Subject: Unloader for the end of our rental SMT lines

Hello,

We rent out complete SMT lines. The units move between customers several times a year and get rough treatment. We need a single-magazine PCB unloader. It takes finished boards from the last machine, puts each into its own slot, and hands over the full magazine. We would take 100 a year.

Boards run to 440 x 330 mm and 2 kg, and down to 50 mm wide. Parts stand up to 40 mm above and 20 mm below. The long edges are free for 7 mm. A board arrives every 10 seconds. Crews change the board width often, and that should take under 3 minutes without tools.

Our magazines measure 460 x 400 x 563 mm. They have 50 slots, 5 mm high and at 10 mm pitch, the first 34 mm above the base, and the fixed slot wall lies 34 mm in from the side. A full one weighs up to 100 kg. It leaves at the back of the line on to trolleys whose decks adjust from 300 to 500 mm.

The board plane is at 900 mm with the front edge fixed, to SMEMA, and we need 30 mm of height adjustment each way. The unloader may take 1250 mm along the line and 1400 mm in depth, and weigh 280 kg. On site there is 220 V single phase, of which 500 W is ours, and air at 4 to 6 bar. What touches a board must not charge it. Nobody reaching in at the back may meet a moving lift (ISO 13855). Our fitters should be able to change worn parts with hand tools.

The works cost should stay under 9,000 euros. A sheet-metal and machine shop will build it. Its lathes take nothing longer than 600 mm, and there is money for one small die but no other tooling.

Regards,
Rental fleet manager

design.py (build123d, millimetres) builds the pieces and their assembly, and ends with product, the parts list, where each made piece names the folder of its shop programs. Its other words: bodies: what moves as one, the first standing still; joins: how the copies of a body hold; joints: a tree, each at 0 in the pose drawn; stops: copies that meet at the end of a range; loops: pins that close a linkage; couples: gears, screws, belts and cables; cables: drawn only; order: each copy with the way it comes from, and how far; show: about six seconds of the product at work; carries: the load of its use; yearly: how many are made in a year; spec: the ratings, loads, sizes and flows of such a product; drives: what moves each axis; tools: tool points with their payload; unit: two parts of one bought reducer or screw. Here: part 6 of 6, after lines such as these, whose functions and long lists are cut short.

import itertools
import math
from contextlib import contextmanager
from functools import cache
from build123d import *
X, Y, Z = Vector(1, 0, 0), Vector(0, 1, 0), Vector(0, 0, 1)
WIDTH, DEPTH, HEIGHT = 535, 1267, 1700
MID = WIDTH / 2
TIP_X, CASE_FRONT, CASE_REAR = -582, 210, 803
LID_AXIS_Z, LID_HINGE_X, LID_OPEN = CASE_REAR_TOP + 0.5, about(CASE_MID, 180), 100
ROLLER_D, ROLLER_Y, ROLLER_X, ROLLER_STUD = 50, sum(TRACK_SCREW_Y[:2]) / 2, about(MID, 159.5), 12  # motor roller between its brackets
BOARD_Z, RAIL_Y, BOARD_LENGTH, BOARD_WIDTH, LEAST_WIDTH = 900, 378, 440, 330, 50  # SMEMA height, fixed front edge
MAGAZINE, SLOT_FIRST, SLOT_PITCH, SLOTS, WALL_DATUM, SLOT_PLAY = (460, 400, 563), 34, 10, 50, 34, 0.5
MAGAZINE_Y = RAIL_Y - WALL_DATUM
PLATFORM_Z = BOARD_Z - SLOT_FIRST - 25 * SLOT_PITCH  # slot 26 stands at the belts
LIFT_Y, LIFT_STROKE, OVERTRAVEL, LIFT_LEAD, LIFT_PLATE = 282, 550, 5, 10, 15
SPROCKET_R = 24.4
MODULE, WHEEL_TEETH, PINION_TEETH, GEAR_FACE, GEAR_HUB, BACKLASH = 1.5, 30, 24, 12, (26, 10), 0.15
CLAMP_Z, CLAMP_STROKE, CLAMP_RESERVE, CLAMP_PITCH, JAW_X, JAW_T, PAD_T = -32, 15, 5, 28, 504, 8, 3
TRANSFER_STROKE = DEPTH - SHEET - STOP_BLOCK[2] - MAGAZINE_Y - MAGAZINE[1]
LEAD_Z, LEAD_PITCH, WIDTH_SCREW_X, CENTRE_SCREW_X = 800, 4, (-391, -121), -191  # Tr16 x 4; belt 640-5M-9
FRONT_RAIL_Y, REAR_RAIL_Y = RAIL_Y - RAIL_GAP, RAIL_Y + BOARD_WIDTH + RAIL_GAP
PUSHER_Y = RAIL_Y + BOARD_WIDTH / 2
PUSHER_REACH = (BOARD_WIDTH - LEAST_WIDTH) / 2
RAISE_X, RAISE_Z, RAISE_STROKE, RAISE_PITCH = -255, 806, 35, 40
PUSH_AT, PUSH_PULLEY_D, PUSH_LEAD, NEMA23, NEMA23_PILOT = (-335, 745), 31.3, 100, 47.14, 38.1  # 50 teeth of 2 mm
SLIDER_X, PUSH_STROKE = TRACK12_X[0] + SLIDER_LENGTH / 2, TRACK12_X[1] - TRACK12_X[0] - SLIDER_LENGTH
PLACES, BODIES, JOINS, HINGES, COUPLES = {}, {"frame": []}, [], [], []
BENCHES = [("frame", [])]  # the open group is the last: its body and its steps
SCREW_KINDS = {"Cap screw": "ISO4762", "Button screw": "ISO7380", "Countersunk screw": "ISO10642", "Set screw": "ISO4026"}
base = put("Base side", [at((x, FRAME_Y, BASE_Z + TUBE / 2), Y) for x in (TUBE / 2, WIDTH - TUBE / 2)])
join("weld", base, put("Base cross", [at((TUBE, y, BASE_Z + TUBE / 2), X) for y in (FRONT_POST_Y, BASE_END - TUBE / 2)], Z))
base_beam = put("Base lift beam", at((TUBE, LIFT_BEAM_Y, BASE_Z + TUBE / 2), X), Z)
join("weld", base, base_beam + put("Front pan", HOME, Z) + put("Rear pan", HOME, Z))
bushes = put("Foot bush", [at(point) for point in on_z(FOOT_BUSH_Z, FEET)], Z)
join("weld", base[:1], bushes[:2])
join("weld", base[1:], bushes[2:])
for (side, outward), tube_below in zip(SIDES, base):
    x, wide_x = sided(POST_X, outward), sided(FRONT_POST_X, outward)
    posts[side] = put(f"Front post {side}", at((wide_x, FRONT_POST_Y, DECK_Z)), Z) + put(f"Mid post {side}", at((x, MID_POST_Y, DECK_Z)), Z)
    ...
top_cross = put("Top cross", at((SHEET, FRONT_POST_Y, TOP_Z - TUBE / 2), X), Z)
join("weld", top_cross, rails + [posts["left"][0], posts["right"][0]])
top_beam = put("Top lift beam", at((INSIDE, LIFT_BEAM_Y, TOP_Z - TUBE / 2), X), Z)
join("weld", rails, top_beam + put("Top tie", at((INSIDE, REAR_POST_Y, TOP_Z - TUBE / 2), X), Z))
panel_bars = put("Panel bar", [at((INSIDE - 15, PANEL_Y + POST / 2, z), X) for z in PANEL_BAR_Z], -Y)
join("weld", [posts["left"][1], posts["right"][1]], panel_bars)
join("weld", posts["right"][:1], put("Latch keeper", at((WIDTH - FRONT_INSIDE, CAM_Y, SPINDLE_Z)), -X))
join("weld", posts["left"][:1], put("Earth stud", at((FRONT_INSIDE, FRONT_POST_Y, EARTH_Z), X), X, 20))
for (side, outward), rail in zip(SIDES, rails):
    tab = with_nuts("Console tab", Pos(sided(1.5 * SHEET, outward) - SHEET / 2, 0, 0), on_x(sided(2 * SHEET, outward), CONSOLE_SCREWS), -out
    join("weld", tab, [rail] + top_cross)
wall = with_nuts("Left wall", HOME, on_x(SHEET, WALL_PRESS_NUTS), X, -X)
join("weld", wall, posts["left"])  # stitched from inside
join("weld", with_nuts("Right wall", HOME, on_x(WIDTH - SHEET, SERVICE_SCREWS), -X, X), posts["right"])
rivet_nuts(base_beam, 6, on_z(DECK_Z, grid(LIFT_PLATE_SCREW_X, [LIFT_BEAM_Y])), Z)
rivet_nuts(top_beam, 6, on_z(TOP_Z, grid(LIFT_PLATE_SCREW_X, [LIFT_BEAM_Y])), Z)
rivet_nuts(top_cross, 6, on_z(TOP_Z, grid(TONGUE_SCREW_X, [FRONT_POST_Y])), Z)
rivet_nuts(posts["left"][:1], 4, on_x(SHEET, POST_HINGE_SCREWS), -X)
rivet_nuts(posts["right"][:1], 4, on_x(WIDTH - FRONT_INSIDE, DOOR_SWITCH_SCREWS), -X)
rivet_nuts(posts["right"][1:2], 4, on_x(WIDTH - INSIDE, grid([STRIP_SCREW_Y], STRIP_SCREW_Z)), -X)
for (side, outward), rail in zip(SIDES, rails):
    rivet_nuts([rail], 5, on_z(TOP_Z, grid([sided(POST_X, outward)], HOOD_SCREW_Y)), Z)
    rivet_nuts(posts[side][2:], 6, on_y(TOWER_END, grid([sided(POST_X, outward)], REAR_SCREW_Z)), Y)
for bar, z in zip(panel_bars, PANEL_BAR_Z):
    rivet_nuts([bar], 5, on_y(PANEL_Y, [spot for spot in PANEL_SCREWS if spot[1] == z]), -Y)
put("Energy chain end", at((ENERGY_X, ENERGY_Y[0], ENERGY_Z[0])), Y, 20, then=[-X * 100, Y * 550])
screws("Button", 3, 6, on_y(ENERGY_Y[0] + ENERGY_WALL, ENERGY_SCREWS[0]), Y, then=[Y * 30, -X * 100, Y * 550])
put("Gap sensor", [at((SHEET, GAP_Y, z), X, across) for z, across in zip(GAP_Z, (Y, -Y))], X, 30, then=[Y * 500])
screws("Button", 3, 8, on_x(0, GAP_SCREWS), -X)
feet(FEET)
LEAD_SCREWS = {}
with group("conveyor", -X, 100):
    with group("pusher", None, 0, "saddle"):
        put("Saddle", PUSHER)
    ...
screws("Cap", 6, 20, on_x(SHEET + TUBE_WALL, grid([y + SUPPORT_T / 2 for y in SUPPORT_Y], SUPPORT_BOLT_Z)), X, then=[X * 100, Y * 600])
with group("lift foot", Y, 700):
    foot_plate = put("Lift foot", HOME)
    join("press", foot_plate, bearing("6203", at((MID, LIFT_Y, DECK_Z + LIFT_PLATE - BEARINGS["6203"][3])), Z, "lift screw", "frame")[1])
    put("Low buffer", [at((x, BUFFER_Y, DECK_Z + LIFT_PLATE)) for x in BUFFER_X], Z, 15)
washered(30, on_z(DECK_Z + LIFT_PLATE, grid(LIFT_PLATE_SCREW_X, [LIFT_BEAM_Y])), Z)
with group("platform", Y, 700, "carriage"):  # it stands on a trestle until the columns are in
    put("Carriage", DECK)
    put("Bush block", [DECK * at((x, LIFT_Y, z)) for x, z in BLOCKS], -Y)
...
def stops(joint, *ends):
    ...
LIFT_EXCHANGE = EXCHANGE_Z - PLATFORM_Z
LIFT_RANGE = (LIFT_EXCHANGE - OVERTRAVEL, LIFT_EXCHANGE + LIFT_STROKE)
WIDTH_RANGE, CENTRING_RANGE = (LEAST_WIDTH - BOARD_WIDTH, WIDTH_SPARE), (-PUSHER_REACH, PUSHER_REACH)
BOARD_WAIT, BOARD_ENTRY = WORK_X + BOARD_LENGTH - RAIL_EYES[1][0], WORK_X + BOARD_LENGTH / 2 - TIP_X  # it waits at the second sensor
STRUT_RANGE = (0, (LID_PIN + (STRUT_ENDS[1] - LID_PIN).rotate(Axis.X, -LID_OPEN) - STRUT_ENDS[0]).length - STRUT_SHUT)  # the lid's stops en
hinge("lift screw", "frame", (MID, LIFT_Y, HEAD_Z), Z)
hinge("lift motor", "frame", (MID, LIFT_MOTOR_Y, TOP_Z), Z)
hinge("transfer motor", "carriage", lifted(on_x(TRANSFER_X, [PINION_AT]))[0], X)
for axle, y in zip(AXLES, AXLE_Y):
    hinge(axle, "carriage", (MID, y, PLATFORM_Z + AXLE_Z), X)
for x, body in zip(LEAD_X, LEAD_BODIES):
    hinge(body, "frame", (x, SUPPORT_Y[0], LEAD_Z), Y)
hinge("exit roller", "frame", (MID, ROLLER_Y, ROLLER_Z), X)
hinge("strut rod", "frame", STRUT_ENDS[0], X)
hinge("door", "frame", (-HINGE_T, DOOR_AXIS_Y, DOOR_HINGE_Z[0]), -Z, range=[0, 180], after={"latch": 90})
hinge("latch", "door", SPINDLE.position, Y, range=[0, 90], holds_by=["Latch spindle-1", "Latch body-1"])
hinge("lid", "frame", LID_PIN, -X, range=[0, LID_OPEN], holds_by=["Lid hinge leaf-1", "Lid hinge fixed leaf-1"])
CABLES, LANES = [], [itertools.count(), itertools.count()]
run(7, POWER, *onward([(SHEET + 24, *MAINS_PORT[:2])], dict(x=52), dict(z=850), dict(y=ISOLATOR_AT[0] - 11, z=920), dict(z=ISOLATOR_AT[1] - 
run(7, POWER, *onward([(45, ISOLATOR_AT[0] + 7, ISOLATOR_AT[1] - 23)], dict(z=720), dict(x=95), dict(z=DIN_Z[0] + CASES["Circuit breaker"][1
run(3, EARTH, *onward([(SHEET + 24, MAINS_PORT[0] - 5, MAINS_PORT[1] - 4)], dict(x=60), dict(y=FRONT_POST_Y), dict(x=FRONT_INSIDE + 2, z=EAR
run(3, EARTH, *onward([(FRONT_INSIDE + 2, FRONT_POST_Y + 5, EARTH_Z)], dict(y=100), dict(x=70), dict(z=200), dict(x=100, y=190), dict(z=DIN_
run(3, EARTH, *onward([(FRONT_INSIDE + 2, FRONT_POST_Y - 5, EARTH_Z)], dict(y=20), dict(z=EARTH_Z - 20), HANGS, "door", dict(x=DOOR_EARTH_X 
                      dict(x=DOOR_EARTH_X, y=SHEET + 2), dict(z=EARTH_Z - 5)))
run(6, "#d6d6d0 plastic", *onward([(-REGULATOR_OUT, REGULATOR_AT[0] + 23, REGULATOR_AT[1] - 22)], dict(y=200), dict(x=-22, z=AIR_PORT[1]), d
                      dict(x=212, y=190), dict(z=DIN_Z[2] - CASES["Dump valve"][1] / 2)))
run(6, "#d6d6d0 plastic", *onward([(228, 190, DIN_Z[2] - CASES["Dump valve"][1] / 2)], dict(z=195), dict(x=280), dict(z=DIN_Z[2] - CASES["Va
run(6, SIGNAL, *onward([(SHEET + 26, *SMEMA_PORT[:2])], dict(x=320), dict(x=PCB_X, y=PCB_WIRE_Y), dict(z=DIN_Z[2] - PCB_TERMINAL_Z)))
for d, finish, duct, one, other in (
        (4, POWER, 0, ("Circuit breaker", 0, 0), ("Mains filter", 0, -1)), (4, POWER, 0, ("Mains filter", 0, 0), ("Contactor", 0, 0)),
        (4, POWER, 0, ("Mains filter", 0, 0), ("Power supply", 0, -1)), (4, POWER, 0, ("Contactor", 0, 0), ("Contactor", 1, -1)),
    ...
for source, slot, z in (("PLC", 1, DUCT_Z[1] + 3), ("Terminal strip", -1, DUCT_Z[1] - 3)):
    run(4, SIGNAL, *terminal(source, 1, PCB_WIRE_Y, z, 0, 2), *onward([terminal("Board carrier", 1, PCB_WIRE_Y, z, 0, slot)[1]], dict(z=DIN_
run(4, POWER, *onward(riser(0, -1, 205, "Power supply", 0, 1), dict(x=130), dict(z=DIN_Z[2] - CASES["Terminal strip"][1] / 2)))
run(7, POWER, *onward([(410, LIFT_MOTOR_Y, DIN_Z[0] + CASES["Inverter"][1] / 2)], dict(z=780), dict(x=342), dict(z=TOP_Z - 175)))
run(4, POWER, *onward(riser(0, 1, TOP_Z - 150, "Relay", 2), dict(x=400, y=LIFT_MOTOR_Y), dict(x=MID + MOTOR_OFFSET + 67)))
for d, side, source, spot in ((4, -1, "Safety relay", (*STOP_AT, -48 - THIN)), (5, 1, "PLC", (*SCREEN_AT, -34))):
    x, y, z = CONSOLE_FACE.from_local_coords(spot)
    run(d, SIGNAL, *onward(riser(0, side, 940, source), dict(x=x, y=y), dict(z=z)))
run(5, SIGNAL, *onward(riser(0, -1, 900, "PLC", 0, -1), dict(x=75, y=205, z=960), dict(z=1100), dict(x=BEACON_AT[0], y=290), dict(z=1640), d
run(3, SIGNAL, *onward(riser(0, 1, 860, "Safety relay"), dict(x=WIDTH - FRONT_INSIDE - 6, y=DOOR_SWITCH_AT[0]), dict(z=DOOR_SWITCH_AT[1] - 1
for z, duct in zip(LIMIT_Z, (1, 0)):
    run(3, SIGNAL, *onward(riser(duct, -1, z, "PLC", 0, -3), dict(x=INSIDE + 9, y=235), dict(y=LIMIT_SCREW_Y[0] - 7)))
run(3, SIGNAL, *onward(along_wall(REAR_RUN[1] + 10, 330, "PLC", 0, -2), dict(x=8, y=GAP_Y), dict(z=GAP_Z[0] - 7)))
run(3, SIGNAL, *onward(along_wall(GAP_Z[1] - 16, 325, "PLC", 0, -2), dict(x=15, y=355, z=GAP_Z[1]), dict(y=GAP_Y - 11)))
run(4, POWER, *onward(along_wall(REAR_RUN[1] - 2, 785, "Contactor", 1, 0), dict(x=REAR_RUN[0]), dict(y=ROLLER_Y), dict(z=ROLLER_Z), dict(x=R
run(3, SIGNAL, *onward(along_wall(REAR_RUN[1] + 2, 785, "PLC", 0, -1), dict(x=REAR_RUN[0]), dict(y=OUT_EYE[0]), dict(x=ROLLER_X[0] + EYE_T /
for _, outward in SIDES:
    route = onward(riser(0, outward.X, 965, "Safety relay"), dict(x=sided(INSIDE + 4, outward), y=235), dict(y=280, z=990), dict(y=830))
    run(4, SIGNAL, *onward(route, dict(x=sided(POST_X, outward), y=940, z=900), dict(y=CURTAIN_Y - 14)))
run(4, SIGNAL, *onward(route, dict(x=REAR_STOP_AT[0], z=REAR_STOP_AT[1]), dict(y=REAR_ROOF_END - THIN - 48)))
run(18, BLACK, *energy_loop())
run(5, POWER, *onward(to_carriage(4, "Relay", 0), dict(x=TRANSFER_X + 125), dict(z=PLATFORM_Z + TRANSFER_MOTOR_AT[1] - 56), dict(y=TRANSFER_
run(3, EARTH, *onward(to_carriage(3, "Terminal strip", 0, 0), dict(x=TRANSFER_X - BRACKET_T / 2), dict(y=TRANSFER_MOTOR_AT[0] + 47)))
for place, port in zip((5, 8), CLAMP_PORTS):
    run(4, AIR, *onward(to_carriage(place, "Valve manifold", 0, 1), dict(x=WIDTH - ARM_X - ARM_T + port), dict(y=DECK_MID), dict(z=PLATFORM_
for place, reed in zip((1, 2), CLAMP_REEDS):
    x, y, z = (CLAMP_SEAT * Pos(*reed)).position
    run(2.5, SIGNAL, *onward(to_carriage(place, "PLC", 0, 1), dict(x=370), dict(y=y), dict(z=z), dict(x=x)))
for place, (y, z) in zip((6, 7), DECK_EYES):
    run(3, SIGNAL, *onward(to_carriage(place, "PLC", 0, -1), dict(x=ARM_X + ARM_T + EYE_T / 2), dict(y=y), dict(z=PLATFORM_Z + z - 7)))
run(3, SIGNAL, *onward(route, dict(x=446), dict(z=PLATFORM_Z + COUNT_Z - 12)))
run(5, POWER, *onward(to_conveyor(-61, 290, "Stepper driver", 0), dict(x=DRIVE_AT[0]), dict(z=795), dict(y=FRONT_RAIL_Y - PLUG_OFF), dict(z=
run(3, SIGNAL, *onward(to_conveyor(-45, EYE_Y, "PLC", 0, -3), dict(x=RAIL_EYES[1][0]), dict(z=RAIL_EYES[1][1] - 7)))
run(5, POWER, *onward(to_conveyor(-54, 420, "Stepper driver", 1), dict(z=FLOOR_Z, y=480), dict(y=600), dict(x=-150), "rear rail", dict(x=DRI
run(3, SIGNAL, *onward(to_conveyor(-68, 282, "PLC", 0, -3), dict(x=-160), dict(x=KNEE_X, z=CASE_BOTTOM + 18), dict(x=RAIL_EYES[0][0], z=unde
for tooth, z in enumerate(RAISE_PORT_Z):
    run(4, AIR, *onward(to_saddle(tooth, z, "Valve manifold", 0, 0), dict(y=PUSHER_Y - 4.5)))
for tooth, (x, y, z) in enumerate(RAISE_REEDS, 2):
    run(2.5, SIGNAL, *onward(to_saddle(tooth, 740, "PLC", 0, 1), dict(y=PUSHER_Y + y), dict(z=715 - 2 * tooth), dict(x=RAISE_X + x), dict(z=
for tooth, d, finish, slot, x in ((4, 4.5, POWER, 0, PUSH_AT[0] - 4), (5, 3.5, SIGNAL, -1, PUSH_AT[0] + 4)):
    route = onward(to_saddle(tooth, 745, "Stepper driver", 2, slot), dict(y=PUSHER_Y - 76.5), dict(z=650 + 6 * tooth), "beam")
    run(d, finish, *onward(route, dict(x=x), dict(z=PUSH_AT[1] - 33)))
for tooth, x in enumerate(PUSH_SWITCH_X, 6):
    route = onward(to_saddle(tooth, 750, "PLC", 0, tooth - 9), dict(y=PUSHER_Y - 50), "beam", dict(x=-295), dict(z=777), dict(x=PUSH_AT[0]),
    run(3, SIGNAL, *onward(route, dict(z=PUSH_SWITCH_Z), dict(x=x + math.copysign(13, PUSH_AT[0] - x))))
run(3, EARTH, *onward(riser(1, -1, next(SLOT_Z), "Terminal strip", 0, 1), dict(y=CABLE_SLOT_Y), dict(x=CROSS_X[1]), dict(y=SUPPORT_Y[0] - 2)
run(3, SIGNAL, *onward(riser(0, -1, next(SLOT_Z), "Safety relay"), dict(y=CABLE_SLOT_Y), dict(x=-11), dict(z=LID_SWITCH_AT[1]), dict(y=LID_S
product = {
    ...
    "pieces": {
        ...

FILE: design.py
        **{name: {"bought": f"{SCREW_KINDS[kind]} {name.split()[-1]}"} for name in PLACES for kind in SCREW_KINDS if name.startswith(kind)},
    },
    "bodies": BODIES,
    "joins": JOINS,
    "joints": [
        slide("lift", "frame", "carriage", (MID, LIFT_Y, PLATFORM_Z), Z, LIFT_RANGE),
        slide("clamp", "carriage", "jaw", CLAMP_SEAT.position, X, (0, CLAMP_STROKE)),  # with no magazine the jaw closes on to its guide
        slide("transfer", "carriage", "magazine", (MID, MAGAZINE_Y, PLATFORM_Z), Y, (0, TRANSFER_STROKE), after={"lift": LIFT_EXCHANGE, "clamp": CLAMP_STROKE}, lifts_off=True, comes_out=True),
        slide("centring", "frame", "saddle", (CENTRE_SCREW_X, PUSHER_Y, LEAD_Z), Y, CENTRING_RANGE),
        slide("width", "frame", "rear rail", (WIDTH_SCREW_X[0], REAR_RAIL_Y, LEAD_Z), Y, WIDTH_RANGE, after={"centring": -PUSHER_REACH}),
        slide("finger lift", "saddle", "beam", (RAISE_X, PUSHER_Y, RAISE_Z), Z, (0, RAISE_STROKE)),
        slide("pusher", "beam", "finger", SHOE.position, X, (0, PUSH_STROKE)),
        slide("board", "magazine", "board", (WORK_X, PUSHER_Y, BOARD_Z), -X, (0, WORK_X + BOARD_LENGTH - TIP_X), loose=True),
        *HINGES,
        slide("strut", "strut rod", "strut tube", STRUT_ENDS[0], STRUT_WAY, STRUT_RANGE),
    ],
    "loops": [{"between": ["strut tube", "lid"], "at": list(STRUT_ENDS[1]), "axis": list(X)}],
    "stops": [
        *stops("lift", (LIFT_RANGE[0], "Carriage-1", "Low buffer-1"), (LIFT_RANGE[1], "Carriage-1", "High buffer-1")),
        *stops("clamp", (0, "Jaw pad-1", "Magazine frame-1"), (CLAMP_STROKE, "Clamp rod-1", "Clamp barrel-1")),
        *stops("transfer", (0, "Magazine frame-1", "Magazine stop-1"), (TRANSFER_STROKE, "Magazine frame-1", "End stop-1")),
        *stops("centring", (CENTRING_RANGE[0], "Long flange bush-1", "Front collar-1"), (CENTRING_RANGE[1], "Saddle-1", "Width stop-1")),
        *stops("width", (WIDTH_RANGE[0], "Width stop-1", "Saddle-1"), (WIDTH_RANGE[1], "Flange bush-1", "Rear collar-1")),
        *stops("finger lift", (0, "Finger cylinder table-1", "Finger cylinder-1"), (RAISE_STROKE, "Finger cylinder table-1", "Finger cylinder-1")),
        *stops("pusher", (0, "Slider-1", "Bumper-1"), (PUSH_STROKE, "Slider-1", "Bumper-2")),
        *stops("door", (0, "Door-1", "Door pad-1"), (180, "Door hinge leaf-1", "Door hinge fixed leaf-1")),
        *stops("latch", (0, "Latch spindle-1", "Latch body-1"), (90, "Latch spindle-1", "Latch body-1")),
        *stops("lid", (0, "Lid cheek-1", "End plate-1"), (LID_OPEN, "Lid hinge leaf-1", "Lid hinge fixed leaf-1")),
    ],
    "couples": [
        {"follows": "lift screw", "drive": "lift", "ratio": -360 / LIFT_LEAD, "between": ["Ball screw-1", "Ball nut-1"], "unit": True},
        {"follows": "lift motor", "drive": "lift screw", "between": ["Lift motor pulley-1", "Screw pulley-1"], "belt": "Lift belt-1"},
        {"follows": "transfer motor", "drive": "front axle", "ratio": -WHEEL_TEETH / PINION_TEETH, "between": ["Motor pinion-1", "Axle gear-1"]},
        {"follows": "rear axle", "drive": "front axle", "between": ["Sprocket-2", "Sprocket-1"], "belt": "Chain-1"},
        {"follows": "width wheel", "drive": "width", "ratio": -360 / LEAD_PITCH, "between": LEAD_SCREWS["width wheel"], "unit": True},
        {"follows": "second width screw", "drive": "width wheel", "between": ["Link pulley-2", "Link pulley-1"], "belt": "Link belt-1"},
        {"follows": "centring wheel", "drive": "centring", "ratio": -360 / LEAD_PITCH, "between": LEAD_SCREWS["centring wheel"], "unit": True},
        {"follows": "pusher motor", "drive": "pusher", "ratio": 360 / PUSH_LEAD, "between": ["Pusher pulley-1", "Finger shoe-1"], "belt": "Pusher belt-1"},
        *COUPLES,
    ],
    "drives": [
        {"joint": "lift", "by": ["Lift motor-1", "Lift motor shaft-1"], "rated": 1800, "peak": 2700, "speed": 47, "brake": True},
        {"joint": "front axle", "by": ["Transfer motor-1", "Transfer motor shaft-1"], "rated": 6.6, "peak": 8, "speed": 250},
        {"joint": "exit roller", "by": ["Roller spindle-1", "Roller tube-1"], "rated": 3, "peak": 5, "speed": 243},
        {"joint": "clamp", "by": ["Clamp barrel-1", "Clamp rod-1"], "rated": 185, "peak": 225, "speed": 60},
        {"joint": "finger lift", "by": ["Finger cylinder-1", "Finger cylinder table-1"], "rated": 56, "peak": 67, "speed": 150},
        {"joint": "pusher", "by": ["Pusher motor-1", "Pusher motor shaft-1"], "rated": 40, "peak": 70, "speed": 300},
        {"joint": "rear belt", "by": ["Belt motor-1", "Belt motor shaft-1"], "rated": 0.3, "peak": 0.4, "speed": 780},
        {"joint": "front belt", "by": ["Belt motor-2", "Belt motor shaft-2"], "rated": 0.3, "peak": 0.4, "speed": 780},
    ],
    "tools": [{"on": "Wear strip-1", "at": [MID, MAGAZINE_Y + MAGAZINE[1] / 2, PLATFORM_Z], "payload_kg": 100}],
    "carries": [{"on": ["Wear strip-1", "Wear strip-2"], "newtons": 1000}],
    # Rails
    #   220 V, 2.3 A at most: mains socket, isolator, C6 breaker, filter. Earth: from the socket to the frame's stud, from there to
    #     the door's stud and the terminals, and from these to platform and conveyor.
    #   220 V and 24 V for the drives: through both contactors in series, on the safety relay's first pair of outputs.
    #   24 V, 10 A: power supply, fused terminals; PLC, safety relay, screen, signal tower, sensors, valve coils, interface board.
    #   Air, 4 to 6 bar: filter-regulator, 6 mm tube, dump valve, 6 mm tube, valve manifold.
    # Stopping
    #   Either stop button, or a guard switch, opens both pairs of the safety relay's outputs: all eight drives lose their power.
    #   The light curtain is never muted. While anything stands in it, a magazine too, the second pair is open: the inverter's safe
    #     torque off, the lift's brake and the dump valve. Only the chains, behind their skirts, and the exit roller can then move
    #     in the shaft, and they carry the magazine by friction. If the lift's belt breaks, the platform
    #     can drop too, until the screw has its own brake. The lift starts again when the beams are free and the start is pressed.
    #   The dump valve vents both cylinders, also when the isolator is turned off. Their valves keep their last position, so
    #     neither is driven by a loss of power.
    # Loads
    #   Lift motor, 0.7 A: inverter (1.6 A), 7 mm cable. Its brake, 24 V 0.4 A: safety relay and relay 3 in series, 4 mm cable.
    #   Transfer motor, 0.4 A: relays 1 and 2 (run, reverse), 5 mm cable in the energy chain. All nine lines in it are of chain grade.
    #   Exit roller, 24 V 1.4 A, with its driver inside: contactors and two PLC outputs, 4 mm cable along the left wall.
    #   Belt motors, 1.5 A: drivers 1 and 2 (4.2 A), 5 mm cables through the wall's grommet.
    #   Pusher motor, 3 A, and its encoder: driver 3 (4.2 A), 4.5 and 3.5 mm cables, in a loop between two combs for the hand-set centring.
    #   Clamp and finger cylinders: one 5/2 valve, two 4 mm tubes and two throttles each, set to 60 and 150 mm/s; output module, 4 mm cable.
    #   Count, lift limit, gap, board, magazine and pusher sensors, reed switches, pressure switch: PLC inputs, a 2.5 or 3 mm cable each.
    #   Stop buttons, guard switches and light curtain: safety relay, 3 and 4 mm cables.
    #   Screen and signal tower: PLC, 5 mm cables. SMEMA socket: interface board, 6 mm cable.
    # Outputs, 21 of 16 + 8: step pulses 3, pusher direction 1, inverter up, down and creep 3, relays 3, exit roller 2, valve coils 4,
    #   signal tower 4, SMEMA 1.
    # Inputs, 21 of 24: count 1, lift limits 2, gap 1, board 2, magazine 3, pusher 2, reed switches 4, pressure 1, SMEMA 2, and one
    #   each from inverter, pusher driver and safety relay.
    "cables": CABLES,
    "order": BENCHES[0][1],
    "show": [
        {"move": {"board": BOARD_ENTRY}, "seconds": 0.1},
        {"move": {"lid": 80}, "seconds": 0.4},
        {"move": {"board": BOARD_WAIT, "front belt": 1330, "rear belt": 1330}, "seconds": 0.8, "steady": True},
        {"move": {"finger lift": RAISE_STROKE}, "seconds": 0.3},
        {"move": {"pusher": PUSH_STROKE - BOARD_WAIT}, "seconds": 0.1},
        {"move": {"pusher": PUSH_STROKE, "board": 0}, "seconds": 1.0},
        {"move": {"pusher": 0}, "seconds": 0.6},
        {"move": {"finger lift": 0, "lift": SLOT_PITCH}, "seconds": 0.3},
        {"move": {"lift": LIFT_EXCHANGE, "centring": -60, "width": -120}, "seconds": 1.1},
        {"move": {"clamp": CLAMP_STROKE}, "seconds": 0.2},
        {"move": {"transfer": TRANSFER_STROKE, "front axle": -math.degrees(TRANSFER_STROKE / SPROCKET_R), "exit roller": -math.degrees(2 * TRANSFER_STROKE / ROLLER_D), "lid": 0}, "seconds": 1.2},
    ],
    "spec": {"size": [WIDTH - TIP_X, DEPTH, None], "grams": 240000, "volts": 220, "watts": 500},
}
